We install and service picking robots in food plants, and we build our own exhibition and trial equipment. We need an enclosed demonstration cell for a four-axis hygienic delta robot that picks 52 mm pucks from a turning table. Our sales staff take it to trade fairs. Visitors must see the robot from every side, watch its drives and controls at work, start it from a touch screen and take a leaflet.

Between fairs the robot is lifted out and hung in a customer's own frame for trials, so it must be a full-size machine that can be hosed down. A programming error must cost minutes, not broken parts. Visitors lean on everything and reach wherever they can. The guards must stay locked until all motion has stopped.

We are a stainless-steel fabrication shop. We make no moulds or press tools for this, and our milling machine cannot take a welded robot body or frame.

| Need | Target or limit |
|---|---|
| Cells a year | 10 |
| Robot's working space, outside the cell | cylinder 1,100 mm across, 250 mm high |
| Payload | 2 kg |
| Reach from the table's centre, towards the visitors | at least 370 mm |
| Pick, place and return | 2 s |
| Placing accuracy | ±0.5 mm |
| Customers' frames | three M16 bolts, evenly spaced on a 680 mm circle |
| Tool face | ISO 9409-1-31.5-4-M5 |
| Cleaning of the robot | IP69K |
| Supply | 230 V single phase, 2,500 W |
| Floor space, guards shut, without leads | 2.0 × 1.5 m |
| Hall doors, cell alone | 1.4 m wide, 2.25 m high |
| Mass of everything | 800 kg |
| Safety distances | ISO 13857 |
| Lean on a guard's edge | 300 N |

## Design

**A robot that must leave its cell**

The bolt circle and the working cylinder fix the robot's proportions, so I start there. A body inside a 680 mm circle can be 600 mm across and still leave room for three lugs. I put the arm axes 200 mm from the centre and 240 mm below the lugs. The far lower rim of the cylinder then lies 700 mm across and 880 mm down from an arm's axis, which is 1,125 mm away. With 320 mm arms, 750 mm rods reach only 1,070 mm. With 850 mm rods the sum is 1,170 mm.

For the cycle I allow 3 m/s and 30 m/s². Two crossings of 0.8 m take 0.73 s, four dips of 50 mm take 0.33 s, and gripping and releasing take about 0.4 s, so roughly 1.5 s in all. The moving mass is about 5.8 kg: 2 kg payload, 1.2 kg platform, half the rods and half the tool shaft. If one arm carried all of it, the force would be 5.8 × (30 + 9.8) = 231 N, or 74 N m at 320 mm. Swinging the arm itself adds about 13 N m. A 1,000 W servo of 3.18 N m behind a 31:1 planetary gearbox gives 3.18 × 31 × 0.94 = 92 N m rated and 278 N m at peak, which leaves room for the rotor's inertia. It turns at 3,000/31 rpm, or 580°/s. The gearbox's preloaded taper bearings carry the arm, so I need no separate shaft.

Gearbox and motor together are 306 mm long. If all three lay inside one round body, their far corners would stand 445 mm from the centre, well outside the bolt circle. So the bowl stays at Ø600, and each drive gets a Ø205 pod of its own on a half-round neck.

The fourth axis could sit on the platform, but its gearbox and motor weigh 6.3 kg. That would double the moving mass and ask about 146 N m of an arm. I put the drive upright in the bowl and lead its torque down a telescopic shaft with two cardan joints. The working cylinder asks for 628 to 1,036 mm between the joints, and the shaft gives 613 to 1,089 mm. The steepest joint angle is 41°, and the joints allow 45°. The drive gives 22 N m, and a limiter lets go at 25 N m. I estimate 420 MPa in the two sliding tubes at that moment, so they are hardened 420 steel. The sliding fit leaves about 0.3° of lost motion.

**Joints that come apart on purpose**

Each rod end has an acetal cup that wraps just less than half of a polished Ø12 ball. A spring at each end of a rod pair pulls the rods together. The wire is 1.8 mm, with 16 coils on a 10.2 mm mean diameter, which gives 5.4 N/mm. Stretched from 57 to 69 mm it pulls 65 N. The cup's edge stops 0.5 mm short of the ball's centre, so a rod load of 231 N lifts it with only 231 × 0.5/6.08 = 19 N. In a crash the rods come off at 65 × 6.08/0.5 = 790 N each and are snapped back on by hand. An arm's peak torque brings only about 278/0.32/2 = 434 N to each, so softer springs are needed, or proof that everything bears a stall. Closed ball joints would hold, and something else would bend. The springs also take up the play, which placing needs.

**Making the body without a large mill**

At ten a year, the bowl, cover and pod caps are spun from stainless sheet over formers. No cutter gets behind a pod's face plate once it is welded in, so I finish its bore, seats and pin holes in the loose plate. The welding fixture then holds the plates by those bores within 0.2 mm, and the true arm axes are measured into the controller. Each drive unit slides in from the pod's outer end and is held by one M125 × 2 nut. O-rings and lip seals close the pods, and a foam gasket closes the cover.

**Holding it up without hiding it**

Four single Ø50 × 2 tubes would be the lightest support. A sideways 174 N (5.8 kg × 30 m/s²) on four such tubes, 1,123 mm high and fixed at both ends, moves the robot 43.5 × 1,123³/(12 × 193,000 × 87,000) = 0.3 mm. That is most of the placing tolerance. Solid box posts would be stiff but would block the view at every corner. I add two Ø30 tubes to each Ø50 one, 87 mm further out and 176 mm apart, tied by Ø12 rods. The bending stiffness in the truss's own plane rises about 15 times, and visitors see through it. The trusses arch inward to a 20 mm head plate, which is drilled through a template after welding. One inner chord also carries the robot's cables down to the cabinet.

**What swings beside the public**

An elbow passes about 70 mm inside the panes. I use 15 mm acrylic in eight leaves, each held along one edge. A 300 N lean spread along the free edge bends a leaf 300 × 521³/(3 × 3,000 × 327,800) = 14 mm. A 10 mm sheet would move 49 mm, and four full-width leaves more than 110 mm. The stile is free on its pivots and twists above the switch at the leaf's foot, and a hand at one point does worse than a spread load; I estimate 40 mm. Two neighbouring stiles leave a slot of 18 mm, which is under the 20 mm for which ISO 13857 asks 120 mm of distance. Nothing moves that close to it.

Each leaf has a coded switch with a 2,000 N bolt. On a stop the drives brake first, then lose torque. The bolts release only when all five drives report standstill and both contactors have dropped. The front switches must stand beside the cabinet window, 209 mm from the pivot, so those leaves hold only about 700 N at their free edge.

The cabinet is welded from 80 mm box tube. The five servo drives and the controller hang behind a bent acrylic window, and the switchgear is at the back behind a locked door. A console fixed to the cabinet would block the two guard leaves beside it for good, so the console and the leaflet stand are free-standing. Where the console stands, those two leaves open only 11° until it is moved aside.

The table is Ø930. A 400 W servo and a 50:1 gearbox give it 61 N m. Its Ø56 pockets leave a puck 2 mm all round.

**Order of work**

Cabinet and trusses are welded first, then both electrical plates go in through the rear door. The robot's body gets its drives on the bench, is hoisted by two pillars and bolted up with three M16 bolts. Its cables are plugged inside the bowl before the cover comes down through the head plate. Table, shaft, arms, rods and guards follow. A truss stands behind one pod, so changing that drive means lowering the robot. Turning the robot would only move the problem to another pod, so the buyer must still be asked.

**Where it holds and where it does not**

- Working cylinder: missed. The lowest 17 mm or so of the rim asks up to 102° of an arm that stops at 99°. The rest is reached. At 99° the elbow stands 50 mm nearer the far rim than the arm's axis and 316 mm below it, which leaves √(650² + 564²) = 861 mm to span, so the rods must grow from 850 to 862 mm before trials in customers' frames. The elbows then ride higher, and their clearances in the cell must be checked again.
- Payload 2 kg: met by the arm drives, 87 N m and the rotor's inertia against a peak of 278 N m. The Ø40 suction cup is for pucks; 2 kg at full acceleration pulls 80 N, about all it can hold, and needs another gripper.
- Reach: met, 415 mm towards the visitors. Towards the rear trusses the controller stops at 150 mm, and the table brings the pockets round.
- Cycle of 2 s, ±0.5 mm and a crash that breaks nothing: to be tested.
- Bolt circle and tool face: met, three 16.5 mm holes at 120° on 680 mm, and four M5 on 31.5 mm.
- IP69K: to be tested. I trust the cover's foam gasket least; if it leaks, a solid rubber profile must replace it. The platform's upper bearing lies open to the jet and needs a lip seal.
- Supply: 230 V met. 2,500 W is to be tested, since the motors' ratings add up to 4,150 W and the show moves all five at once. If it draws too much, the controller must cap the acceleration.
- Floor space: met, 1.75 × 1.36 m.
- Hall doors: met, 1.25 m wide and 2.02 m high.
- Mass: to be tested. I budgeted 615 kg, and the pieces add up to about 700 kg.
- ISO 13857: met at the corner slots, missed over the top. The panes end at 1,928 mm, and elbows rise to 1.80 m within 0.2 m of them. The cell needs a roof before the public comes near.
- Lean of 300 N: to be tested, 40 of 70 mm by estimate. That also opens about 40 − 15 = 25 mm between two leaves, where ISO 13857 asks 850 mm, so a catch must tie their free edges together.
- Guards locked until standstill: to be tested on every leaf. The front leaves' 700 N must be checked against a visitor's pull, or they need a second bolt.
- Ten a year: no moulds or press tools are needed, but the shop hours for ten cells are still to be worked out.

The console and the stand are light on small feet and tip under a firm push, the stand at about 20 N from behind. For a fair both must be bolted to the cabinet by stiff links, which come off when the console has to make way for the leaves. The model still has the 850 mm rods, and it lacks the roof, the catches between the leaves, the lip seal over the platform's upper bearing and these links.

design.py (build123d, millimetres) builds the pieces and their assembly, and ends with product, the parts list, where each made piece names the folder of its shop programs. Its other words: bodies: what moves as one, the first standing still; joins: how the copies of a body hold; joints: a tree, each at 0 in the pose drawn; stops: copies that meet at the end of a range; loops: pins that close a linkage; couples: gears, screws, belts and cables; springs: their two ends; cables: drawn only; order: each copy with the way it comes from, and how far; show: about six seconds of the product at work; beside: lies by the product; yearly: how many are made in a year; spec: the ratings, loads, sizes and flows of such a product; drives: what moves each axis; tools: tool points with their payload; unit: two parts of one bought reducer or screw; tolerances: datums, sizes and fits that matter, by piece. Part 1 of 6:

FILE: design.py
"""Delta picker demonstration cell: a four-axis hygienic delta robot on four arched trusses over a turning table."""

import math
from functools import cache

from build123d import *


# Cabinet
HALF = 625
TUBE, TUBE_WALL, TAPPED_WALL, TUBE_CORNER = 80, 3, 4, 5
SLIM_TUBE = 40
OPENING = HALF - TUBE
LEG_AT = HALF - TUBE / 2
FOOT_H, FOOT_PLATE_T = 50, 20
SILL = 175
DECK, DECK_T, DECK_ROUND = 760, 6, 4
FRAME_TOP = DECK - DECK_T
LINTEL = FRAME_TOP - TUBE
PANEL_T, PANEL_IN = 2, 6
FLOOR_T, FLOOR_HALF = 3, 565
CROSS_RAIL_AT = 400
WINDOW_HALF, WINDOW_T, WINDOW_BEND, WINDOW_FOOT, WINDOW_BACK = 310, 6, 10, 190, -400
WINDOW_POST_AT, WINDOW_SCREW_AT = 305, 298
WINDOW_WASHER, WINDOW_SCREW_L = (4.3, 12, 1), 12  # ISO 7093 M4
WINDOW_STOP_H, WINDOW_STOP_T = 25, 8
LEG_HOLE, LEG_HOLE_Z = 20, 640
LEDGES = (WINDOW_BACK, -130, 130)
REAR_PANEL_W, HINGE_STRIP_W, TAB_W, TAB_T, TAB_LAP = 150, 30, 30, 6, 12
DOOR_GAP, DOOR_RETURN, DOOR_VENTS, DOOR_SWING = 2, 20, [(x, 150) for x in (140, 280)], 181.6
HINGE_L, HINGE_LEAF, HINGE_T, HINGE_RISE, HINGE_PITCH, HINGES_Z = 50, 25, 4, 7, 30, (-170, 170)
LOCK_IN, LOCK_D, LOCK_L, CAM_T, CAM_SQUARE = 32, 22, 14, 4, 8
FAN_AT, FAN_PITCH, ISOLATOR_AT, ISOLATOR_PITCH, RELEASE_AT = (-8, -130), 105, (0, 195), 52, (0, 90)
GLANDS = [(480, 380), (480, 20), (480, -40)]  # mains lead and two console leads
PLUG_AT = (60, 760)
PLATE_EARTH, FLOOR_EARTH, DOOR_EARTH, SWITCHGEAR_EARTH = (400, 300), (490, 170), (415, -100), (365, 370)
PLATE_Y, PLATE_T, PLATE_HALF, PLATE_LIP, PLATE_GAP = -372, 4, 440, 38, 10
ANGLE_W, ANGLE_TOP, ANGLE_DROP, ANGLE_REACH, ANGLE_SCREW_Z, ANGLE_SLOT = 36, 38, 50, 28, 635, (15.5, 5.5)  # the plates' brackets
SWITCHGEAR_Y, HATCH_AT, HATCH_SIZE = 370, (-265, 425), (230, 380)
PLATE_SCREWS_Y = [y + 27 for y in (PLATE_Y, SWITCHGEAR_Y)]

# Trusses: the chords are arcs about one centre, level with the deck
CORNERS, SIDES = (45, 135, 225, 315), (0, 90, 180, 270)
ARC_CENTRE = -1883
INNER_R, INNER_D, OUTER_R, OUTER_D, CHORD_WALL = 2533, 50, 2620, 30, 2
CHORD_SPREAD = 88
INNER_SWEEP = 25
BRACE_D, BRACE_BEND, ROOT_GAP = 12, 30, 0.2
NODE_FIRST, NODE_STEP, NODE_LAST = 2.9, 3.9, 24.2
RUNG_ANGLES = (6.8, 14.6, 22.4, 26.3)
KNEE_ANGLE, KNEE_SPAN = 23.2, 48
RING_R, RING_D, RING_Z = 426, 50, 1990
HEAD_Z, HEAD_T, HEAD_R, HEAD_BORE, EAR_R = 1883, 20, 392, 312, 35
RING_BRACE_FOOT, RING_BRACE_SPAN = (378, 42.5), 26
CABLE_WAY = 44
STAY_PLATE = (765, 815, 44, 6)  # from, to, width, thickness
CAP_SCREWS, CAP_HOLE = [(790, -14), (790, 14)], 8.5

# Guard leaves
PANE_AT, PANE_T, PIVOT_AT = 608, 15, 574  # the slot between the two stiles of a corner stays under 20, to ISO 13857
LEAF_FOOT, LEAF_H = 763, 1165.5
STILE_D, STILE_WALL, CHANNEL_DEPTH, CHANNEL_WALL, LED_T, LED_W = 30, 3, 36, 3, 3, 12
LED_BOSS_D, LED_BOSS_L, LED_HOLE, SLEEVE_BORE = 6, 7, 7, 5.5
PANE_GAP, PANE_PLAY, GASKET_W = 2, 2, 8
PANE_SCREW_AT, PANE_SCREW_Z, PANE_SLOT = 40, [LEAF_H / 2 + 250 * k for k in range(-2, 3)], (11, 6)
PIVOT_D, PIVOT_L, PIVOT_PROUD, BUSH_L = 10, 30, 4, 24
CAP_T = 6
SWITCH_AT, FRONT_SWITCH_AT = 55, 365  # from the middle of a side: at the leaves' free edges, and in front beside the window
SWITCH_L, SWITCH_W, SWITCH_H, SWITCH_PITCH, SWITCH_SEAT, SWITCH_LEAD = 100, 24, 36, 80, 20, 49
MAGNET_L, MAGNET_H = 78, 16
MAGNET_SCREWS, MAGNET_HOLE = [(-25, 29), (25, 29)], 6.5
CHEEK_T, CHEEK_H, TONGUE, TONGUE_Z, TONGUE_PLAY = 5, 36, (20, 16, 5), 8, 3
LEAD_HOLE, POLE_HOLE, PORT_D = 12, 20, 60
POLE_AT, POLE_TOP, POLE_WALL = (-528, -20), 1490, 3
CAMERA_REACH, CAMERA_TURN = 160, -18  # over the pockets, between the sweeps of two pairs of rods

# Table
TABLE_D, CARRIER_T, POCKET_DISC_T, CENTRE_D, CENTRE_T = 930, 6, 10, 580, 4
TABLE_Z = 764
TABLE_HUB_D, TABLE_SCREW_R = 80, 250
POCKET_D, PUCK_D, PUCK_H = 56, 52, 15
POCKETS = [(r, a + turn) for turn in (0, 120, 240) for r, a in ((415, 183), (372, 195), (405, 226), (357, 247), (392, 268))]

# Robot: links and ranges
ARMS = (30, 150, 270)
BASE_R, UPPER_ARM, ROD_L, PLATFORM_R, BALL_SPREAD = 200, 320, 850, 50, 50
ARM_RANGE = (-47, 99)
LUG_Z, AXIS_DROP = 1825, 240
AXIS_Z = LUG_Z - AXIS_DROP
PLATFORM_AT = Vector(-45, -25, 905)
FLANGE_DROP = 44.5
WORKSPACE_DROP = 915

# The controller's limits for the platform in this cell: a radius that takes in all pockets, a plane that keeps the rods off the two rear trusses, and the top of the robot's workspace
CELL_R, CELL_BACK, CELL_TOP = 415, 150, LUG_Z - WORKSPACE_DROP + FLANGE_DROP
ZERO_PIN_D, ZERO_PIN_AT = 6, 78  # the setting pin that gives the arms and the table their zero

# Robot body; heights count from the underside of the lugs
BOWL_R, BOWL_T, BOWL_KNUCKLE, BOWL_CROWN, BOWL_LEAD, BOWL_TANGENT, BOWL_RIM = 300, 3, 92, 480, 10, -10, 52
BOWL_HOLE, NECK_HOLE, NECK_HOLE_AT = 100, 50, (168, -120)
COVER_T, COVER_CROWN, COVER_SLOPE, COVER_TOP, COVER_R, COVER_HEM = 1.5, 381, 45, 175, 304, 37
MOUNT_R, MOUNT_HOLE, LUG_T, LUG_TIP, LUG_HALF, LUG_ROUND = 340, 16.5, 15, 24, 75, 3
LUGS = tuple(a - 30 for a in ARMS)
ENTRY_AT, ENTRY_D, ENTRY_END, CONDUIT_D, CONDUIT_BORE = 60, 65, 355, 54, 44
ENTRY_THREAD, ENTRY_PITCH, ENTRY_THREAD_L = 63, 1.5, 12  # EN 60423 M63 x 1.5
FITTING_D, FITTING_FLATS, FITTING_SEAT, CONDUIT_SOCKET = 68, 60, 3, 20
BOSS_TOP, BOSS_D, BOSS_WAIST_D, BOSS_FLANGE_T, PILLAR_R, BRACKET_Z, BRACKET_T = -98, 160, 116, 24, 70, 139, 8

# Drive pods; lengths count along the axis from the arm's centre plane
POD_D, POD_T, NECK_LEAN = 205, 1.5, 15
FACE_FROM, FACE_TO, POD_TO, CAP_FROM = 58, 73, 372, 394
FACE_ROUND, CAP_KNUCKLE, CAP_CROWN = 4, 18, 190
NOSE_FROM, NOSE_THREAD, NOSE_PITCH, NOSE_PILOT, NUT_D, NUT_T = 41, 125, 2, 126, 150, 14
OUTPUT_AT, FLANGE_TO, DRIVE_FLANGE_D, NUT_COLLAR_D, SPOT_FACE = 62, 91, 176, 138, 1
POD_TUBE_TO, CAP_THREAD, CAP_PITCH, CAP_THREAD_Z, CAP_BORE = 338, 190, 2, (346, 358), 195
CLOCK_PIN_R = 80
NUT_SCREWS, NUT_SCREW_L = (225, 315), 12
NOSE_GROOVE, CAP_GROOVE = 67, 366

# Gearboxes with ISO 9409-1 output flanges, and servo motors
ARM_GEAR = dict(out=80, bore=40, circle=63, holes=8, nose=110, seat=29, flange=145, thick=8, bolts=135, body=103, length=138, ratio=31)
TOOL_GEAR = dict(out=63, bore=31.5, circle=50, holes=4, nose=90, seat=30, flange=118, thick=7, bolts=109, body=80, length=112, ratio=10)
TABLE_GEAR = dict(TOOL_GEAR, holes=8, length=118, ratio=50)
GEARBOX_THREAD = (5, 12.5, 15)  # size, depth and drilled depth
ARM_MOTOR = dict(square=100, pilot=95, circle=115, screw=8, thick=10, shaft=19, reach=55, rotor=52, stator=108, brake=140, length=168, rear_sockets=True)
TOOL_MOTOR = dict(square=80, pilot=70, circle=90, screw=5, thick=8, shaft=19, reach=35, rotor=42, stator=88, brake=122, length=148, rear_sockets=False)
TABLE_MOTOR = dict(square=60, pilot=50, circle=70, screw=4, thick=7, shaft=14, reach=30, rotor=30, stator=78, brake=110, length=136, rear_sockets=False)
MOTOR_PLUG, ENCODER_PLUG, PLUG_THREAD_L = (23, 26, 55), (12, 15, 35), 8  # round connectors M23 x 1 and M12 x 1: thread, diameter and length
LIMITER_D, LIMITER_L, LIMITER_INPUT_L, OUTPUT_FLANGE_T = 70, 24, 14, 7

# Upper arm
HUB_R, HUB_FROM, HUB_NECK, HUB_POCKET, HUB_WEB = 45, -7, 85, 77, 10
ARM_SIDE, ARM_ROOT, ARM_T = 27, 3, 1.5
CROSSHEAD_D, CROSSHEAD_HALF = 20, 29
BALL_D, BALL_NECK, STUD_THREAD, STUD_FLATS = 12, 7, 12, 12

# Rods
ROD_D, ROD_WALL, ROD_OFFSET = 16, 1, 3
HOLDER_D, HOLDER_PADDLE, HOLDER_COLLAR, HOLDER_L, HOLDER_SPIGOT, HOLDER_BACK = 23, 30, 58, 72, 12, 7.5
CUP_D, CUP_FROM, CUP_TO = 16, 0.5, 7.5
CUP_PLAY = 0.16  # over the ball as turned; the press fit takes about half of it
ROLLER_AT, ROLLER_SEAT, ROLLER_D, ROLLER_L, ROLLER_HEAD = 50, 9, 8, 5, 2.5
STIRRUP_T, STIRRUP_W, STIRRUP_GAP, STIRRUP_REACH = 1.5, 14, 24.4, 19
SPRING_D, SPRING_WIRE, SPRING_COILS, SPRING_FREE = 12, 1.8, 16, 57
HOOK_HOLE, HOOK_IN = 3, 3.5  # a spring's hook passes the hole in the stirrup's bow, and its crown lies behind the bow

# Platform and tool; heights count from the plane of the balls
PLATFORM_HUB_D, PLATFORM_HUB_Z, BEARING_TOP, BEARING = 42, (-30.5, 6), 4, (15, 32, 9)
STRUT_D, STRUT_SPREAD, STRUT_AIM = 10, 21, -22
FEED_Z, FEED_GAP, FEED_HOLE, FEED_SEAL = -23, 5, 3, (20, 32, 5)  # the vacuum's rotary feed
FLANGE_D, FLANGE_T, FLANGE_CIRCLE, FLANGE_RECESS = 40, 13, 31.5, 20  # ISO 9409-1-31.5-4-M5
FLANGE_DOWEL, FLANGE_DOWEL_BEYOND = (5, 10), 0.5  # its dowel hole, reamed to H7
STEM_D, STEM_L, STEM_PLATE, STEM_PILOT, STEM_TOP, SUCTION_CUP_H = 16, 42, 6, 2.5, 3.7, 22

# Telescopic shaft; lengths count from the cardan centres
CARDAN_D, CARDAN_BORE, CARDAN_HALF, CARDAN_PIN, SHAFT_IN = 25, 14, 28, 22, 15.5  # DIN 808
CARDAN_PIN_D = 5
UPPER_CARDAN = Vector(0, 0, LUG_Z - 205)
CARDAN_RISE = 38
SHAFT_D, SHAFT_SPREAD, UPPER_TUBE_TO, LOWER_TUBE_TO = 14, 19, 575, 562
UPPER_TUBE_BORE, LOWER_TUBE_WALL = 11.1, 3
HEAD_FROM, HEAD_TO = 31, 51
SLIDE_W, SLIDE_H = 26, 24

# Electrics: places on the equipment plate, as seen from the window
DRIVES_X, DRIVE_Z, DRIVE_SIZE = (-245, -140, -35, 70), 385, (86, 150, 172)
TABLE_DRIVE_X, TABLE_DRIVE_SIZE = 175, (55, 150, 172)
DRIVE_SCREW = 84
RAIL_Z, RAIL_L, RAIL_SCREWS = 590, 780, range(-378, 379, 189)
DUCT_Z, DUCT_SCREWS, SIDE_DUCT_X, SIDE_DUCT_Z, SIDE_DUCT_SCREWS = 500, (-340, 340), -415, 405, (-175, 175)
FRONT_MODULES = {"Power supply": (-325, 60, 125, 112), "Controller": (-160, 230, 90, 92), "Bus junction": (10, 72, 90, 80), "Remote IO": (140, 150, 100, 72)}  # x, width, height, depth
MODULE_SEAMS = {"Controller": (-45, 45, 76, 107), "Remote IO": tuple(range(-29, 70, 12))}  # between the units of a rack, from its middle
BATTERY_Y, BATTERY_SIZE = -470, (22, 58, 20)
PLATE_PORTS = [(-190, 240), (0, 240), (190, 240), (-340, 420), (300, 420)]

# Switchgear behind the service door: 230 V on the upper rail, 24 V on the lower
SHORT_RAIL_X, SHORT_RAILS_Z, SHORT_RAIL_L, SHORT_RAIL_SCREWS = 105, (590, 290), 480, range(-228, 229, 152)
MAINS_MODULES = {"Mains terminal": (300, 75, 60, 48), "Breaker": (222, 72, 90, 70), "Mains filter": (147, 70, 110, 80), "Contactor": (85, 45, 80, 85), "Drive breakers": (-35, 90, 90, 70), "Supply breaker": (-102, 36, 90, 70)}
CONTROL_MODULES = {"Safety relay": (260, 165, 100, 85), "Terminal block": (85, 180, 60, 48), "Vacuum pump": (-70, 110, 110, 95)}
BACK_MODULES = {**MAINS_MODULES, **CONTROL_MODULES}
CONTACTOR_TERMINALS = {"coil": (0, 12), "mirror in": (-12, -12), "mirror out": (12, -12)}
BOARD_AT, BOARD_SIZE, BOARD_HOLES, STANDOFF_H = (-65, 440), (120, 100, 1.6), (110, 90), 13
BOARD_OUTLETS, BOARD_INLETS = [(x, -39) for x in range(-40, 41, 20)], [(x, 39) for x in (-32, 14, 41)]
SWITCHGEAR_PORTS = [(x, 440) for x in (50, 130, 210, 290)]

# Console
CONSOLE_AT = (902, 45)
CONSOLE_FOOT_D, CONSOLE_FOOT_Z, CONSOLE_FOOT_T, CONSOLE_FOOT_ROUND, PAD_R = 370, 12, 10, 2, 164
FOOT_HOLE, GRIP_AT, GRIP_PITCH, GRIP_DROP = 38, (-95, -52), 32, 6.5
BULB_D, BULB_H, COLUMN_D, COLUMN_TOP, UPPER_COLUMN_D = 82, 72, 50, 430, 38
COLLAR_D, COLLAR_Z, COLLAR_H, CLAMP_SCREWS = 68, 388, 104, (56, 80)
DESK_W, DESK_L, DESK_T, DESK_SIDE, DESK_DEPTH, DESK_SLOPE, DESK_Z, DESK_SHIFT, DESK_END_T = 440, 350, 2, 47, 82, 26, 794, 24, 6
BELLY_SCREW_ANGLE, BELLY_HOLE, SADDLE_L, SADDLE_T, SADDLE_SWEEP = 13, 26, 200, 6, 18
SCREEN_AT, SCREEN_BEZEL, SCREEN_CUTOUT, SCREEN_SCREWS = -32, (408, 262), (360, 220), (384, 240)
STOP_AT, RESET_AT = (-62, 137), (40, 137)

# Information stand
STAND_AT, STAND_W, STAND_T = (922, -652), 395, 1.5
STAND_KNEE, STAND_LEAN, STAND_SLOPE, STAND_CORE, STAND_FOOT, STAND_FOOT_H, STAND_FOOT_T = 1035, 35, 327, 20, 312, 10, 12
RIB_AT, RIB_T = 178, 20
STAND_SCREW_Z, STAND_SCREW_TOP, STAND_FOOT_SCREWS = (60, 579, 985), 305, (60, 290)
POCKET_W, POCKET_FOOT, POCKET_LEAN, POCKET_L, POCKET_SCREW_X = 208, 565, 12, 222, 76

X, Y, Z = Vector(1, 0, 0), Vector(0, 1, 0), Vector(0, 0, 1)
UP, DOWN = (Align.CENTER, Align.CENTER, Align.MIN), (Align.CENTER, Align.CENTER, Align.MAX)
FLIP = Rot(180, 0, 0)
SOCKET_HEAD = {3: 5.5, 4: 7, 5: 8.5, 6: 10, 8: 13}
BUTTON_HEAD = {3: (5.7, 1.65), 4: (7.6, 2.2), 5: (9.5, 2.75), 6: (10.5, 3.3)}
HEXAGON = {5: (8, 4.7), 6: (10, 5.2), 8: (13, 6.8), 16: (24, 14.8), 20: (30, 10), 22: (27, 5)}
CLEAR = {3: 3.4, 4: 4.5, 5: 5.5, 6: 6.6, 8: 9}
PITCH = {3: 0.5, 4: 0.7, 5: 0.8, 6: 1, 8: 1.25, 10: 1.5, 16: 2}


# ---------------------------------------------------------------- geometry
def sin(a):
    return math.sin(math.radians(a))


def cos(a):
    return math.cos(math.radians(a))


def tan(a):
    return math.tan(math.radians(a))


def polar(r, a, z=0):
    return Vector(r * cos(a), r * sin(a), z)


def spun(point, a):
    return Vector(point).rotate(Axis.Z, a)


def circle_of(d, count, first=0, z=0):
    return [polar(d / 2, first + 360 * k / count, z) for k in range(count)]


def corners_of(w, h):
    return [(x * w / 2, y * h / 2) for x in (-1, 1) for y in (-1, 1)]


def facing(at, way, across=None):
    """A place whose z axis points the given way."""
    return Plane(at, x_dir=across, z_dir=way).location


def point(place, *at):
    return (place * Pos(*at)).position


def axis(place, way=Z):
    return point(place, way) - place.position


def rounded_path(points, radius):
    """Straights and arcs of one radius along a chain of corners."""
    edges, last = [], points[0]
    for before, corner, after in zip(points, points[1:], points[2:]):
        a, b = (corner - before).normalized(), (after - corner).normalized()
        half = a.get_angle(b) / 2
        start, end = corner - a * radius * tan(half), corner + b * radius * tan(half)
        edges += [Edge.make_line(last, start), Edge.make_three_point_arc(start, corner + (b - a).normalized() * radius * (1 / cos(half) - 1), end)]
        last = end
    return Wire(edges + [Edge.make_line(last, points[-1])])


def walk(moves, t, start=(0, 0)):
    """Follows a sheet's underside in the XZ plane. A move is a length, or (angle, inside radius); gives place and heading after each."""
    (x, z), heading = start, 0
    stations = [(x, z, heading)]
    for move in moves:
        if isinstance(move, tuple):
            r, after = (move[1] + t if move[0] > 0 else -move[1]), heading + move[0]
            x, z, heading = x + r * (sin(after) - sin(heading)), z - r * (cos(after) - cos(heading)), after
        else:
            x, z = x + move * cos(heading), z + move * sin(heading)
        stations.append((x, z, heading))
    return stations


def sheet_side(moves, t, start, lift):
    """The edges of a formed sheet's section, at a height above its underside."""
    stations, edges = walk(moves, t, start), []
    for move, (x0, z0, h0), (x1, z1, h1) in zip(moves, stations, stations[1:]):
        a, b = Vector(x0 - lift * sin(h0), 0, z0 + lift * cos(h0)), Vector(x1 - lift * sin(h1), 0, z1 + lift * cos(h1))
        edges.append(Edge.make_tangent_arc(a, (cos(h0), 0, sin(h0)), b) if isinstance(move, tuple) else Edge.make_line(a, b))
    return edges


def sheet_section(moves, t, start=(0, 0)):
    under, over = sheet_side(moves, t, start, 0), sheet_side(moves, t, start, t)
    return Face(Wire([*under, Edge.make_line(under[-1] @ 1, over[-1] @ 1), *over, Edge.make_line(over[0] @ 0, under[0] @ 0)]))


def dish(radius, knuckle, crown, t, lead, hole=0):
    """A dished end from its flat centre to its rim: the moves, and its depth."""
    meet = math.degrees(math.asin((radius - knuckle) / (crown - knuckle)))
    moves = [(crown - 20 - t) * sin(lead) - hole / 2, (lead, 20), (meet - lead, crown - t), (90 - meet, knuckle - t)]
    return moves, walk(moves, t)[-1][1]


def half_section(points):
    """A lathe section from (radius, z) points; (radius, z, R) is reached by an arc, counter-clockwise if R is positive."""
    with BuildSketch(Plane.XZ) as sketch:
        with BuildLine():
            for a, b in zip(points, points[1:] + points[:1]):
                RadiusArc(a[:2], b[:2], -b[2]) if len(b) > 2 else Line(a[:2], b[:2])
        make_face()
    return sketch.sketch


def drill(places, d, depth, way=-Z, tip=False):
    """Holes in the part that is being built; a blind one may end in the drill's point."""
    for at in places:
        with Locations(facing(at, way)):
            Cylinder(d / 2, depth, align=UP, mode=Mode.SUBTRACT)
            if tip:
                with Locations((0, 0, depth)):
                    Cone(tip / 2, 0, 0.18 * tip, align=UP, mode=Mode.SUBTRACT)


def tap(places, d, depth, drilled, way=-Z):
    """Blind threads at their major diameter, with the core hole beyond them."""
    drill(places, d, depth, way)
    drill(places, d - PITCH[d], drilled, way, tip=d - PITCH[d])


def ream(places, d, depth, way=-Z, beyond=1.5):
    """Blind dowel holes, with the drilled hole beyond them."""
    drill(places, d, depth, way)
    drill(places, d - 0.2, depth + beyond, way, tip=d - 0.2)


def lead_in(places, d, way=-Z, size=0.5):
    for at in places:
        with Locations(facing(at, way)):
            Cone(d / 2 + size, d / 2, size, align=UP, mode=Mode.SUBTRACT)


def through(places, d, t):
    drill([(*at[:2], t) for at in map(tuple, places)], d, t)


# ---------------------------------------------------------------- plain stock shapes
def box_tube(w, h, length, wall=TUBE_WALL):
    with BuildPart() as p:
        with BuildSketch():
            RectangleRounded(w, h, TUBE_CORNER)
            RectangleRounded(w - 2 * wall, h - 2 * wall, TUBE_CORNER - wall, mode=Mode.SUBTRACT)
        extrude(amount=length)
    return p.part


def round_tube(d, wall, length):
    with BuildPart() as p:
        Cylinder(d / 2, length, align=UP)
        if wall:
            Cylinder(d / 2 - wall, length, align=UP, mode=Mode.SUBTRACT)
    return p.part


def flat_plate(w, h, t, holes=(), d=0, corner=0):
    with BuildPart() as p:
        with BuildSketch():
            RectangleRounded(w, h, corner) if corner else Rectangle(w, h)
        extrude(amount=t)
        through(holes, d, t)
    return p.part


def turned(points):
    with BuildPart() as p:
        revolve(half_section(points), Axis.Z)
    return p.part


def mitred(d, wall, length, start, end):
    """A length of rod or tube along z between two saw cuts, each given by its normal."""
    with BuildPart() as p:
        with Locations((0, 0, -2 * d)):
            add(round_tube(d, wall, length + 4 * d))
        split(bisect_by=Plane((0, 0, 0), z_dir=start), keep=Keep.TOP)
        split(bisect_by=Plane((0, 0, length), z_dir=end), keep=Keep.BOTTOM)
    return p.part


def brace_between(a, a_way, a_r, b, b_way, b_r):
    """A rod that aims from a to b, both on tube axes, and is cut tangent to each tube: its place, length and the two cuts.
    An end with radius 0 is cut to a flat face, whose normal is given."""
    way = (b - a).normalized()
    normals = [(way - w * way.dot(w)).normalized() if r else w for w, r in ((a_way, a_r), (b_way, b_r))]
    start, end = a + way * (a_r / way.dot(normals[0])), b - way * (b_r / way.dot(normals[1]))
    place = facing(start, way, way.cross(Z))
    return place, (end - start).length, *[axis(place.inverse(), n) for n in normals]


# ---------------------------------------------------------------- standard parts
@cache
def cap_screw(d, length):
    with BuildPart() as p:
        Cylinder(SOCKET_HEAD[d] / 2, d, align=UP)
        chamfer(p.edges().sort_by(Axis.Z)[-1], d / 10)
        with Locations(FLIP):
            Cylinder(d / 2, length, align=UP)
        with BuildSketch(Plane.XY.offset(d)):
            RegularPolygon(0.4 * d, 6, major_radius=False)
        extrude(amount=-0.55 * d, mode=Mode.SUBTRACT)
    return p.part


@cache
def button_screw(d, length):
    across, high = BUTTON_HEAD[d]
    with BuildPart() as p:
        revolve(half_section([(0, -length), (d / 2, -length), (d / 2, 0), (across / 2, 0), (across / 2, 0.15 * high), (0.4 * d, high, d), (0, high)]), Axis.Z)
        with BuildSketch(Plane.XY.offset(high)):
            RegularPolygon(0.31 * d, 6, major_radius=False)
        extrude(amount=-0.7 * high, mode=Mode.SUBTRACT)
    return p.part


@cache
def hex_bolt(d, length):
    with BuildPart() as p:
        with BuildSketch():
            RegularPolygon(HEXAGON[d][0] / 2, 6, major_radius=False)
        extrude(amount={8: 5.3, 16: 10}[d])
        with Locations(FLIP):
            Cylinder(d / 2, length, align=UP)
    return p.part


@cache
def set_screw(d, length):
    with BuildPart() as p:
        revolve(half_section([(0, -length), (0.4 * d, -length), (d / 2, 0.1 * d - length), (d / 2, 0), (0, 0)]), Axis.Z)
        with BuildSketch():
            RegularPolygon(d / 4, 6, major_radius=False)
        extrude(amount=-0.6 * d, mode=Mode.SUBTRACT)
    return p.part


@cache
def nut(d, insert=0):
    flats, high = HEXAGON[d]
    with BuildPart() as p:
        with BuildSketch():
            RegularPolygon(flats / 2, 6, major_radius=False)
        extrude(amount=high)
        Cylinder(0.47 * flats, high + insert, align=UP)
        through([(0, 0)], d, high + insert)
    return p.part


@cache
def washer(bore, outside, t):
    return round_tube(outside, (outside - bore) / 2, t)


@cache
def dowel(d, length):
    with BuildPart() as p:
        Cylinder(d / 2, length, align=UP)
        chamfer(p.edges().filter_by(GeomType.CIRCLE), d / 10)
    return p.part


@cache
def spring_pin(d, length):
    with BuildPart() as p:
        add(dowel(d, length))
        through([(0, 0)], 0.6 * d, length)
        Box(d, 0.5, length, align=(Align.MIN, Align.CENTER, Align.MIN), mode=Mode.SUBTRACT)
    return p.part


@cache
def make_earth_stud():
    return turned([(0, 0), (3, 0), (3, 15.4), (2.4, 16), (0, 16)])


@cache
def grommet(hole, t):
    """Its head lies on z = 0; its shank is 3% over the hole."""
    wall, r = 1.5 + hole / 25, 1.03 * hole / 2
    return turned([(r - wall, -t - 1), (r - 0.6, -t - 1), (r, -t), (r, 0), (r + 2.5, 0), (r + 2, 2), (r - wall, 2)])


@cache
def o_ring(bore, cord):
    with BuildPart() as p:
        Torus((bore + cord) / 2, cord / 2)
    return p.part


@cache
def lip_seal(shaft, bore, wide):
    r, out = shaft / 2, bore / 2
    return turned([(r + 1.5, 0), (out, 0), (out, wide), (out - 1.5, wide), (out - 1.5, 2), (r + 2.5, 2), (r + 1.2, wide - 1), (r - 0.2, wide - 1.5)])


@cache
def circlip(groove, t):
    with BuildPart() as p:
        with BuildSketch():
            Circle(groove / 2)
            Circle(groove / 2 - 3, mode=Mode.SUBTRACT)
            Rectangle(groove, 6, align=(Align.MIN, Align.CENTER), mode=Mode.SUBTRACT)
        extrude(amount=t)
    return p.part


# ---------------------------------------------------------------- cabinet
LEG_FROM = FOOT_H + FOOT_PLATE_T
PANEL_H = LINTEL - SILL
FRONT_PANEL_W = OPENING - WINDOW_HALF - 1
LEDGE_L = 2 * CROSS_RAIL_AT - SLIM_TUBE
PLATE_FOOT = SILL + FLOOR_T
STUB_Y = SLIM_TUBE / 2 - HALF
POST_Y = STUB_Y + PANEL_IN
CROSS_RAIL_L = OPENING - STUB_Y - SLIM_TUBE / 2
CROSS_RAIL_HOLES = [(0, TUBE / 2, CROSS_RAIL_L - OPENING + y - ANGLE_REACH) for y in (PLATE_Y, SWITCHGEAR_Y)]
WINDOW_POST_HOLES = [(WINDOW_SCREW_AT - WINDOW_POST_AT, -SLIM_TUBE / 2, z) for z in (40, PANEL_H - 40)]
LEG_HOLE_AT = (0, -TUBE / 2, LEG_HOLE_Z - LEG_FROM)


@cache
def make_leg():
    """The leads of two guard lights leave it by a hole inside the cabinet"""
    with BuildPart() as p:
        add(box_tube(TUBE, TUBE, FRAME_TOP - LEG_FROM))
        drill([LEG_HOLE_AT], LEG_HOLE, TUBE_WALL, Y)
    return p.part


@cache
def make_foot_plate():
    return flat_plate(TUBE, TUBE, FOOT_PLATE_T, [(0, 0)], 16, TUBE_CORNER)


@cache
def make_levelling_foot():
    return turned([(0, 0), (42, 0), (42, 12), (38, 16), (16, 20), (12, 28), (8, 28), (8, 95), (0, 95)])


@cache
def make_rail():
    return box_tube(TUBE, TUBE, 2 * OPENING)


@cache
def make_rail_stub():
    return box_tube(TUBE, SLIM_TUBE, OPENING - WINDOW_HALF - 0.5)


@cache
def make_cross_rail():
    """Tapped from below for the brackets of the equipment and switchgear plates"""
    with BuildPart() as p:
        add(box_tube(SLIM_TUBE, TUBE, CROSS_RAIL_L, TAPPED_WALL))
        drill(CROSS_RAIL_HOLES, 5, TAPPED_WALL, -Y)
    return p.part


@cache
def make_ledge():
    return box_tube(SLIM_TUBE, SLIM_TUBE, LEDGE_L)


@cache
def make_window_post():
    with BuildPart() as p:
        add(box_tube(SLIM_TUBE, SLIM_TUBE, PANEL_H, TAPPED_WALL))
        drill(WINDOW_POST_HOLES, 4, TAPPED_WALL, Y)
    return p.part


FLOOR_SCREWS = [(x, y) for y in PLATE_SCREWS_Y for x in (-CROSS_RAIL_AT, CROSS_RAIL_AT)]


@cache
def make_floor():
    with BuildPart() as p:
        with BuildSketch():
            Rectangle(2 * FLOOR_HALF, 2 * FLOOR_HALF)
            with GridLocations(2 * LEG_AT, 2 * LEG_AT, 2, 2):
                Rectangle(TUBE + 2, TUBE + 2, mode=Mode.SUBTRACT)
        extrude(amount=FLOOR_T)
        through(FLOOR_SCREWS, 5.4, FLOOR_T)
        through([FLOOR_EARTH], 6, FLOOR_T)
        through(GLANDS, 20.5, FLOOR_T)
    return p.part


PIVOTS = [spun((PANE_AT, s * PIVOT_AT, 0), a) for a in SIDES for s in (1, -1)]
PANE_INSIDE = PANE_AT - (PANE_T - PANE_PLAY) / 2
SWITCHES = [Rot(0, 0, a) * Pos(PANE_INSIDE - CHEEK_T - SWITCH_W / 2, s * (FRONT_SWITCH_AT if a == SIDES[3] else SWITCH_AT), 0) * Rot(0, 0, 90) for a in SIDES for s in (1, -1)]
SWITCH_SCREWS = [point(at, x * SWITCH_PITCH / 2, 0, 0) for at in SWITCHES for x in (-1, 1)]
SWITCH_LEADS = [point(at, 0, SWITCH_LEAD, 0) for at in SWITCHES]
CHORD_FEET = [polar(ARC_CENTRE + INNER_R, a) for a in CORNERS]
TABLE_ZERO = polar(*POCKETS[0])  # the setting pin goes through this pocket's floor into the deck
PURGE_HOLES = [spun((ARC_CENTRE + OUTER_R, s * CHORD_SPREAD, 0), a) for a in CORNERS for s in (1, -1)]  # under the outer chords, for the welder's gas


def on_deck_rim(at):
    return max(abs(at.X), abs(at.Y)) > HALF - DECK_T


@cache
def make_deck():
    with BuildPart() as p:
        with BuildSketch():
            RectangleRounded(2 * HALF - 4, 2 * HALF - 4, 4)
            with Locations((0, WINDOW_BACK)):
                Rectangle(2 * WINDOW_HALF + 1, HALF, align=(Align.CENTER, Align.MAX), mode=Mode.SUBTRACT)
        extrude(amount=DECK_T)
        fillet([edge for edge in p.edges().group_by(Axis.Z)[-1] if on_deck_rim(edge @ 0.5)], DECK_ROUND)
        through([(0, 0)], TABLE_GEAR["nose"] + 2, DECK_T)
        through(CHORD_FEET, CABLE_WAY, DECK_T)
        through([POLE_AT] + PURGE_HOLES, POLE_HOLE, DECK_T)
        through(SWITCH_LEADS, LEAD_HOLE, DECK_T)
        through(PIVOTS, PIVOT_D, DECK_T)
        through([TABLE_ZERO], ZERO_PIN_D, DECK_T)
        through(SWITCH_SCREWS, 5, DECK_T)
    return p.part


@cache
def make_side_panel():
    return flat_plate(2 * OPENING - 0.2, PANEL_H - 0.2, PANEL_T)


@cache
def make_front_panel():
    return flat_plate(FRONT_PANEL_W - 0.2, PANEL_H - 0.2, PANEL_T)


WINDOW_SILL_H = WINDOW_FOOT - SILL - 1


@cache
def make_window_sill():
    return flat_plate(2 * (OPENING - FRONT_PANEL_W), WINDOW_SILL_H, PANEL_T)


WINDOW_STOP_L = 2 * WINDOW_POST_AT - SLIM_TUBE - 1


@cache
def make_window_stop():
    """Stands on the front rail between the posts, and backs the window's lower edge"""
    return flat_plate(WINDOW_STOP_H, WINDOW_STOP_T, WINDOW_STOP_L)


DOOR_W, DOOR_H = 2 * (OPENING - DOOR_GAP) - REAR_PANEL_W - HINGE_STRIP_W, PANEL_H - 2 * DOOR_GAP
DOOR_MOVES = [DOOR_RETURN - 2 * PANEL_T, (90, PANEL_T), DOOR_H - 4 * PANEL_T, (90, PANEL_T), DOOR_RETURN - 2 * PANEL_T]
HINGE_AT, LOCK_AT = (DOOR_W + DOOR_GAP) / 2, (LOCK_IN - DOOR_W / 2, 0)
HINGE_STRIP_AT = DOOR_W / 2 + DOOR_GAP + HINGE_STRIP_W / 2
DOOR_HINGE_SCREWS, STRIP_HINGE_SCREWS = [[(HINGE_AT + side * HINGE_PITCH / 2, z + s * HINGE_PITCH / 2) for z in HINGES_Z for s in (-1, 1)] for side in (-1, 1)]
HINGE_STRIP_HOLES = [(x - HINGE_STRIP_AT, z) for x, z in STRIP_HINGE_SCREWS]
FAN_SCREWS, ISOLATOR_SCREWS = [[(at[0] + x, at[1] + y) for x, y in corners_of(pitch, pitch)] for at, pitch in ((FAN_AT, FAN_PITCH), (ISOLATOR_AT, ISOLATOR_PITCH))]


def vent_slots(plane, places):
    with BuildSketch(plane) as sketch:
        with Locations(*places):
            with GridLocations(0, 12, 1, 8):
                SlotOverall(88, 6)
    return sketch.sketch


@cache
def make_rear_panel():
    """Welded in beside the door; carries the isolator, the brake release button and the fan"""
    with BuildPart() as p:
        Box(REAR_PANEL_W - 0.2, PANEL_H - 0.2, PANEL_T, align=UP)
        extrude(vent_slots(Plane.XY, [FAN_AT]), PANEL_T, mode=Mode.SUBTRACT)
        through(FAN_SCREWS + ISOLATOR_SCREWS, CLEAR[4], PANEL_T)
        through([ISOLATOR_AT], 47, PANEL_T)
        through([RELEASE_AT], 22.5, PANEL_T)
    return p.part


@cache
def make_door_tab():
    """The door shuts on it, and the lock's cam turns behind it"""
    return flat_plate(TAB_W, DOOR_H - 12, TAB_T, corner=2)


@cache
def make_hinge_strip():
    return flat_plate(HINGE_STRIP_W - 0.2, PANEL_H - 0.2, TAB_T, HINGE_STRIP_HOLES, 5)


def on_door(places):
    return [(DOOR_RETURN, x, DOOR_H / 2 + z) for x, z in places]


@cache
def make_service_door():
    """Stands on its lower return; its slots let the fan's air out at the top"""
    with BuildPart() as p:
        extrude(sheet_section(DOOR_MOVES, PANEL_T), DOOR_W / 2, both=True)
        extrude(vent_slots(Plane.YZ, [at[1:] for at in on_door(DOOR_VENTS)]), DOOR_RETURN, mode=Mode.SUBTRACT)
        drill(on_door(DOOR_HINGE_SCREWS), 6.5, PANEL_T, -X)
        drill(on_door([DOOR_EARTH]), 6, PANEL_T, -X)
        drill(on_door([LOCK_AT]), LOCK_D + 0.5, PANEL_T, -X)
    return p.part


@cache
def hinge_leaf(side):
    """One leaf of a butt hinge about y: the frame's (1) has the pin and the outer knuckles, the door's (-1) the middle one"""
    with BuildPart() as p:
        with Locations((side * (HINGE_LEAF / 2 + 1), 0, -HINGE_RISE)):
            Box(HINGE_LEAF - 2, HINGE_L, HINGE_T, align=UP)
        Cylinder(6, HINGE_L, rotation=(90, 0, 0))
        if side > 0:
            Cylinder(6.3, HINGE_L / 2 + 0.1, rotation=(90, 0, 0), mode=Mode.SUBTRACT)
            Cylinder(2.97, HINGE_L, rotation=(90, 0, 0))
        else:
            for s in (1, -1):
                drill([Y * s * HINGE_L / 4], 12.6, HINGE_L, Y * s)
            Cylinder(3, HINGE_L, rotation=(90, 0, 0), mode=Mode.SUBTRACT)
        drill([(side * HINGE_PITCH / 2, s * HINGE_PITCH / 2, 0) for s in (-1, 1)], CLEAR[5], HINGE_RISE)
    return p.part


@cache
def make_door_lock():
    return turned([(6, -LOCK_L), (LOCK_D / 2, -LOCK_L), (LOCK_D / 2, 0), (14, 0), (13, 4), (8, 4), (8, -6), (6, -6)])


@cache
def make_lock_insert():
    """A key turns it by its square."""
    with BuildPart() as p:
        revolve(half_section([(0, -LOCK_L - 0.05), (5.95, -LOCK_L - 0.05), (5.95, -6), (7.95, -6), (7.95, -3), (0, -3)]), Axis.Z)
        Box(7, 7, 7)
        with Locations((0, 0, 0.2 - LOCK_L - CAM_T)):
            Box(CAM_SQUARE, CAM_SQUARE, CAM_T, align=UP)
        drill([(0, 0, -LOCK_L - CAM_T)], 6, 10, Z)
    return p.part


@cache
def make_lock_cam():
    """Its cranked tongue bears on the back of the door tab."""
    crank = LOCK_L + 0.05 - PANEL_T - TAB_T
    with BuildPart() as p:
        with BuildSketch(Plane.XZ):
            Polygon((10, 0), (10, CAM_T), (-18, CAM_T), (-33, CAM_T + crank), (-45, CAM_T + crank), (-45, crank), (-34, crank), (-19, 0), align=None)
        extrude(amount=9, both=True)
        Box(CAM_SQUARE + 0.1, CAM_SQUARE + 0.1, CAM_T, align=UP, mode=Mode.SUBTRACT)
    return p.part


WINDOW_TURN = WINDOW_BEND + WINDOW_T
WINDOW_MOVES = [DECK - WINDOW_FOOT - WINDOW_TURN, (90, WINDOW_BEND), HALF + WINDOW_BACK - WINDOW_TURN - 1]
WINDOW_SCREWS = [(SILL + z - WINDOW_FOOT, s * WINDOW_SCREW_AT) for _, _, z in WINDOW_POST_HOLES for s in (-1, 1)]


@cache
def make_window():
    """Wide holes leave it room to grow; large washers cover them, under screws tightened to 0.8 N m."""
    with BuildPart() as p:
        extrude(sheet_section(WINDOW_MOVES, WINDOW_T), WINDOW_HALF - 0.5, both=True)
        through(WINDOW_SCREWS, 6, WINDOW_T)
    return p.part


PLATE_BEND = 4
PLATE_TURN = PLATE_BEND + PLATE_T
PLATE_H = LINTEL - PLATE_FOOT - PLATE_GAP  # slotted brackets bridge what the welded frame leaves
PLATE_MOVES = [PLATE_LIP - PLATE_TURN, (90, PLATE_BEND), PLATE_H - 2 * PLATE_TURN, (90, PLATE_BEND), PLATE_LIP - PLATE_TURN]
DRIVE_SCREWS = [(x, DRIVE_Z + s * DRIVE_SCREW) for x in (*DRIVES_X, TABLE_DRIVE_X) for s in (-1, 1)]
FRONT_SCREWS = DRIVE_SCREWS + [(x, RAIL_Z) for x in RAIL_SCREWS] + [(x, DUCT_Z) for x in DUCT_SCREWS] + [(SIDE_DUCT_X, SIDE_DUCT_Z + z) for z in SIDE_DUCT_SCREWS]
BACK_SCREWS = [(SHORT_RAIL_X + x, z) for z in SHORT_RAILS_Z for x in SHORT_RAIL_SCREWS]
STANDOFFS = [(BOARD_AT[0] + x, BOARD_AT[1] + z) for x, z in corners_of(*BOARD_HOLES)]


def on_plate(places):
    return [(PLATE_LIP, x, z - PLATE_FOOT) for x, z in places]


def channel_plate(screws, earth, ports):
    """Stands on its lower lip; x runs from the lips to the face, and y across the cabinet."""
    with BuildPart() as p:
        extrude(sheet_section(PLATE_MOVES, PLATE_T), PLATE_HALF, both=True)
        through([(PLATE_LIP + PLATE_Y - y, x) for x, y in FLOOR_SCREWS[:2]], 5.5, PLATE_T)
        with BuildSketch(Plane.YZ):
            with Locations(*[(s * CROSS_RAIL_AT, ANGLE_SCREW_Z - PLATE_FOOT) for s in (-1, 1)]):
                SlotOverall(*ANGLE_SLOT, rotation=90)
        extrude(amount=PLATE_LIP, mode=Mode.SUBTRACT)
        drill(on_plate(screws), 4, PLATE_T, -X)
        drill(on_plate([earth]), 6, PLATE_T, -X)
        drill(on_plate(ports), PORT_D, PLATE_T, -X)
    return p.part


@cache
def make_equipment_plate():
    return channel_plate(FRONT_SCREWS, PLATE_EARTH, PLATE_PORTS)


@cache
def make_switchgear_plate():
    """The table's drive is reached through its hatch"""
    with BuildPart() as p:
        add(channel_plate(BACK_SCREWS, SWITCHGEAR_EARTH, SWITCHGEAR_PORTS))
        with BuildSketch(Plane.YZ):
            with Locations(on_plate([HATCH_AT])[0][1:]):
                RectangleRounded(*HATCH_SIZE, 20)
        extrude(amount=PLATE_LIP, mode=Mode.SUBTRACT)
        drill(on_plate(STANDOFFS), 4.2, PLATE_T, -X)
    return p.part


ANGLE_MOVES = [ANGLE_TOP - PLATE_TURN, (90, PLATE_BEND), ANGLE_DROP - PLATE_TURN]
ANGLE_HOLE = (ANGLE_TOP, 0, LINTEL - ANGLE_SCREW_Z)


@cache
def make_plate_bracket():
    """Hangs under a cross rail. Its slot takes up 5 either way across the cabinet, and the plate's slot 5 in height"""
    with BuildPart() as p:
        extrude(sheet_section(ANGLE_MOVES, PLATE_T), ANGLE_W / 2, both=True)
        with BuildSketch():
            with Locations((ANGLE_TOP - ANGLE_REACH, 0)):
                SlotOverall(*ANGLE_SLOT, rotation=90)
        extrude(amount=PLATE_T, mode=Mode.SUBTRACT)
        drill([ANGLE_HOLE], 5, PLATE_T, -X)
    return p.part


# ---------------------------------------------------------------- trusses; x runs outward along the cabinet's diagonal
def on_arc(radius, a, y=0):
    return Vector(ARC_CENTRE + radius * cos(a), y, DECK + radius * sin(a))


def arc_way(a):
    return Vector(-sin(a), 0, cos(a))


def rolled_chord(radius, d, sweep_angle):
    with BuildPart() as p:
        with BuildSketch() as ring:
            Circle(d / 2)
            Circle(d / 2 - CHORD_WALL, mode=Mode.SUBTRACT)
        revolve(axis=Axis((-radius, 0, 0), -Y), revolution_arc=sweep_angle)
    return p.part


@cache
def make_inner_chord():
    return rolled_chord(INNER_R, INNER_D, INNER_SWEEP)


CHORD_HEAD_L = (HEAD_Z - on_arc(INNER_R, INNER_SWEEP).Z) / cos(INNER_SWEEP)
CHORD_HEAD_R = on_arc(INNER_R, INNER_SWEEP).X - CHORD_HEAD_L * sin(INNER_SWEEP)
CHORD_HEAD_CUT = Vector(sin(INNER_SWEEP), 0, cos(INNER_SWEEP))


@cache
def make_chord_head():
    """The mitred top of the inner chord is a length of its own, butt-welded and dressed"""
    return mitred(INNER_D, CHORD_WALL, CHORD_HEAD_L, Z, CHORD_HEAD_CUT)


RING_SKEW = math.degrees(math.asin(CHORD_SPREAD / RING_R))
OUTER_SWEEP = 27.75


def cope(side):
    """Where the ring's axis crosses an outer chord, in the chord's own frame, and the ring's direction there."""
    return polar(RING_R, side * RING_SKEW, RING_Z) - on_arc(OUTER_R, 0, side * CHORD_SPREAD), polar(1, side * RING_SKEW + 90)


def outer_chord(side):
    centre, way = cope(side)
    with BuildPart() as p:
        add(rolled_chord(OUTER_R, OUTER_D, OUTER_SWEEP))
        drill([centre - way * OUTER_D - Z * ROOT_GAP], RING_D, 2 * OUTER_D, way)
    return p.part


@cache
def make_outer_chord_left():
    return outer_chord(1)


@cache
def make_outer_chord_right():
    return outer_chord(-1)

def zigzag_corners(side):
    """The corners of a zigzag whose bends touch the inner and the outer chord in turn; each end lies along the inner chord."""
    angles = [NODE_FIRST + k * NODE_STEP for k in range(6)] + [NODE_LAST]
    angles = [angles[0] - 0.9, *angles, angles[-1] + 0.9]
    touch = []
    for k, a in enumerate(angles):
        inner, outer = on_arc(INNER_R, a), on_arc(OUTER_R, a, side * CHORD_SPREAD)
        across = (outer - inner).normalized()
        touch.append(outer - across * ((OUTER_D + BRACE_D) / 2 + ROOT_GAP) if k in (2, 4, 6) else inner + across * ((INNER_D + BRACE_D) / 2 + ROOT_GAP))
    corners = list(touch)
    for k in list(range(2, 7)) * 4:
        a, b = (corners[k] - corners[k - 1]).normalized(), (corners[k + 1] - corners[k]).normalized()
        corners[k] = touch[k] - (b - a).normalized() * BRACE_BEND * (1 / cos(a.get_angle(b) / 2) - 1)
    return corners


def zigzag(side):
    path = rounded_path(zigzag_corners(side), BRACE_BEND)
    with BuildPart() as p:
        with BuildSketch(Plane(path @ 0, z_dir=path % 0)):
            Circle(BRACE_D / 2)
        sweep(path=path)
    return p.part


@cache
def make_zigzag_left():
    return zigzag(1)


@cache
def make_zigzag_right():
    return zigzag(-1)


RUNG_L = 2 * CHORD_SPREAD - OUTER_D


@cache
def make_rung():
    return round_tube(BRACE_D, 0, RUNG_L)


def brace_to_ring(a, a_way, a_r, azimuth):
    """A rod that aims at the top ring's axis and is cut tangent to the ring where it meets it."""
    end = polar(RING_R, azimuth, RING_Z)
    way = (end - a).normalized()
    for _ in range(20):
        inward = polar(RING_R, math.degrees(math.atan2(end.Y, end.X)), RING_Z) - end
        end += way * (inward.length - RING_D / 2 - ROOT_GAP / 2)
    return brace_between(a, a_way, a_r, end, inward.normalized(), 0)


def knee_brace(side):
    return brace_to_ring(on_arc(OUTER_R, KNEE_ANGLE, side * CHORD_SPREAD), arc_way(KNEE_ANGLE), (OUTER_D + ROOT_GAP) / 2, side * KNEE_SPAN)


def ring_brace(side):
    return brace_to_ring(polar(RING_BRACE_FOOT[0], side * RING_BRACE_FOOT[1], HEAD_Z + HEAD_T), Z, 0, side * RING_BRACE_SPAN)


STAY_Z = on_arc(OUTER_R, RUNG_ANGLES[3]).Z
STAY_FROM = on_arc(OUTER_R, RUNG_ANGLES[3]).X + BRACE_D / 2
STAY_L = STAY_PLATE[0] + 40 - STAY_FROM
LOWER_STAY = brace_between(on_arc(OUTER_R, RUNG_ANGLES[2]), Y, BRACE_D / 2, Vector(STAY_PLATE[0] + 22, 0, STAY_Z), X, BRACE_D / 2)


@cache
def make_knee_brace_left():
    return mitred(BRACE_D, 0, *knee_brace(1)[1:])


@cache
def make_knee_brace_right():
    return mitred(BRACE_D, 0, *knee_brace(-1)[1:])


@cache
def make_ring_brace_left():
    return mitred(BRACE_D, 0, *ring_brace(1)[1:])


@cache
def make_ring_brace_right():
    return mitred(BRACE_D, 0, *ring_brace(-1)[1:])


@cache
def make_upper_stay():
    return round_tube(BRACE_D, 0, STAY_L)


@cache
def make_lower_stay():
    return mitred(BRACE_D, 0, *LOWER_STAY[1:])


@cache
def make_stay_plate():
    start, end, w, t = STAY_PLATE
    return flat_plate(end - start, w, t, [(x - (start + end) / 2, y) for x, y in CAP_SCREWS], 6, 3)


CAP_PIVOTS = [spun(at, -45) for at in (PIVOTS[0], PIVOTS[3])]


@cache
def make_post_cap():
    """Its wide holes let the leaves be set plumb."""
    reach, half = CAP_PIVOTS[0].X, abs(CAP_PIVOTS[0].Y)
    with BuildPart() as p:
        with BuildSketch() as outline:
            Polygon((STAY_PLATE[0], -STAY_PLATE[2] / 2), (reach - 13, -half - 13), (reach + 13, -half - 13), (reach + 13, half + 13), (reach - 13, half + 13), (STAY_PLATE[0], STAY_PLATE[2] / 2), align=None)
            fillet(outline.vertices(), 8)
        extrude(amount=CAP_T)
        through(CAP_PIVOTS, PIVOT_D, CAP_T)
        through(CAP_SCREWS, CAP_HOLE, CAP_T)
    return p.part


@cache
def make_top_ring():
    with BuildPart() as p:
        with BuildSketch(Plane.XZ):
            with Locations((RING_R, 0)):
                Circle(RING_D / 2)
                Circle(RING_D / 2 - CHORD_WALL, mode=Mode.SUBTRACT)
        revolve(axis=Axis.Z)
    return p.part


BOX_AT, BOX_L, BOX_NOSE, BOX_SKEW, BOX_Z = 362, 100, 150, 108, 31
BOX_CENTRE = Vector(CHORD_HEAD_R - (HEAD_T + BOX_Z) * tan(INNER_SWEEP), 0, BOX_Z)
BOX_WAY = polar(1, BOX_SKEW)
BOX_SCREWS = [(330, -50), (372, -50)]
HEAD_HOLE_R = CHORD_HEAD_R - 4
BOX_COLLAR_D, BOX_COLLAR_L = 61, 30
CLIP_R, CLIP_ANGLES, CLIP_W, CLIP_WALL, CLIP_RISE, CLIP_SEAT, CLIP_MOUTH = 344, (30, 5), 16, 3.5, 7, 3.5, 46
CLIPS = [polar(CLIP_R, a) for a in CLIP_ANGLES]
HEAD_SCREWS = [spun(at, CORNERS[3]) for at in BOX_SCREWS] + CLIPS
CONDUIT_BEND, CONDUIT_RIB, CONDUIT_GROOVE, CLAW_BITE = 60, 10, 2.5, 1.5


@cache
def make_head_plate():
    with BuildPart() as p:
        with BuildSketch():
            Circle(HEAD_R)
            with PolarLocations(CHORD_HEAD_R, 4, 45):
                Circle(EAR_R)
            Circle(HEAD_BORE, mode=Mode.SUBTRACT)
        extrude(amount=HEAD_T)
        through([polar(HEAD_HOLE_R, a) for a in CORNERS], CABLE_WAY, HEAD_T)
        through([polar(MOUNT_R, a) for a in LUGS], 16, HEAD_T)
        through(HEAD_SCREWS, 5, HEAD_T)
    return p.part


SPACER_L = HEAD_Z - LUG_Z - LUG_T
SPACER = [(9, 0), (22, 0), (22.5, 0.5), (22.5, SPACER_L - 0.5), (22, SPACER_L), (9, SPACER_L), (8.5, SPACER_L - 0.5), (8.5, 0.5)]


@cache
def make_hanger_spacer():
    return turned(SPACER)


def conduit_socket():
    """The hollow of a push-in socket, from its floor; a ring of claws lies in each of the conduit's first two grooves, and bears on the rib behind it."""
    r, flank = CONDUIT_D / 2, CLAW_BITE / CONDUIT_GROOVE * CONDUIT_RIB / 2
    claws = [corner for z in (flank, flank + CONDUIT_RIB) for corner in ((r, z), (r - CLAW_BITE, z), (r - CLAW_BITE, z + 2), (r, z + 5))]
    return half_section([(0, 0), (r, 0), *claws, (r, CONDUIT_SOCKET - 1), (r + 1, CONDUIT_SOCKET), (0, CONDUIT_SOCKET)])


@cache
def make_conduit_fitting():
    """Screws onto the entry tube and seals on its end, which lies at z = 0."""
    top = FITTING_SEAT + CONDUIT_SOCKET
    with BuildPart() as p:
        with BuildSketch():
            RegularPolygon(FITTING_FLATS / 2, 8, major_radius=False, rotation=22.5)
        extrude(amount=top)
        with Locations((0, 0, FITTING_SEAT)):
            Cylinder(FITTING_D / 2, FITTING_SEAT + ENTRY_THREAD_L - 1, align=DOWN)
        drill([Z * 0], ENTRY_THREAD, ENTRY_THREAD_L)
        through([(0, 0)], CONDUIT_BORE, top)
        revolve(Pos(0, 0, FITTING_SEAT) * conduit_socket(), Axis.Z, mode=Mode.SUBTRACT)
    return p.part


@cache
def make_conduit_clip():
    """Holds the conduit on the head plate, clear of the cover's way; the conduit runs along y."""
    centre = CLIP_RISE + CONDUIT_D / 2
    with BuildPart() as p:
        with BuildSketch(Plane.XZ):
            Rectangle(30, centre, align=(Align.CENTER, Align.MIN))
            with Locations((0, centre)):
                Circle(CONDUIT_D / 2 + CLIP_WALL)
                Circle(CONDUIT_D / 2, mode=Mode.SUBTRACT)
                Rectangle(CLIP_MOUTH, CONDUIT_D, align=(Align.CENTER, Align.MIN), mode=Mode.SUBTRACT)
        extrude(amount=CLIP_W / 2, both=True)
        through([(0, 0)], CLEAR[5], CLIP_SEAT)
        drill([Z * CLIP_SEAT], 11, CLIP_RISE, Z)
    return p.part
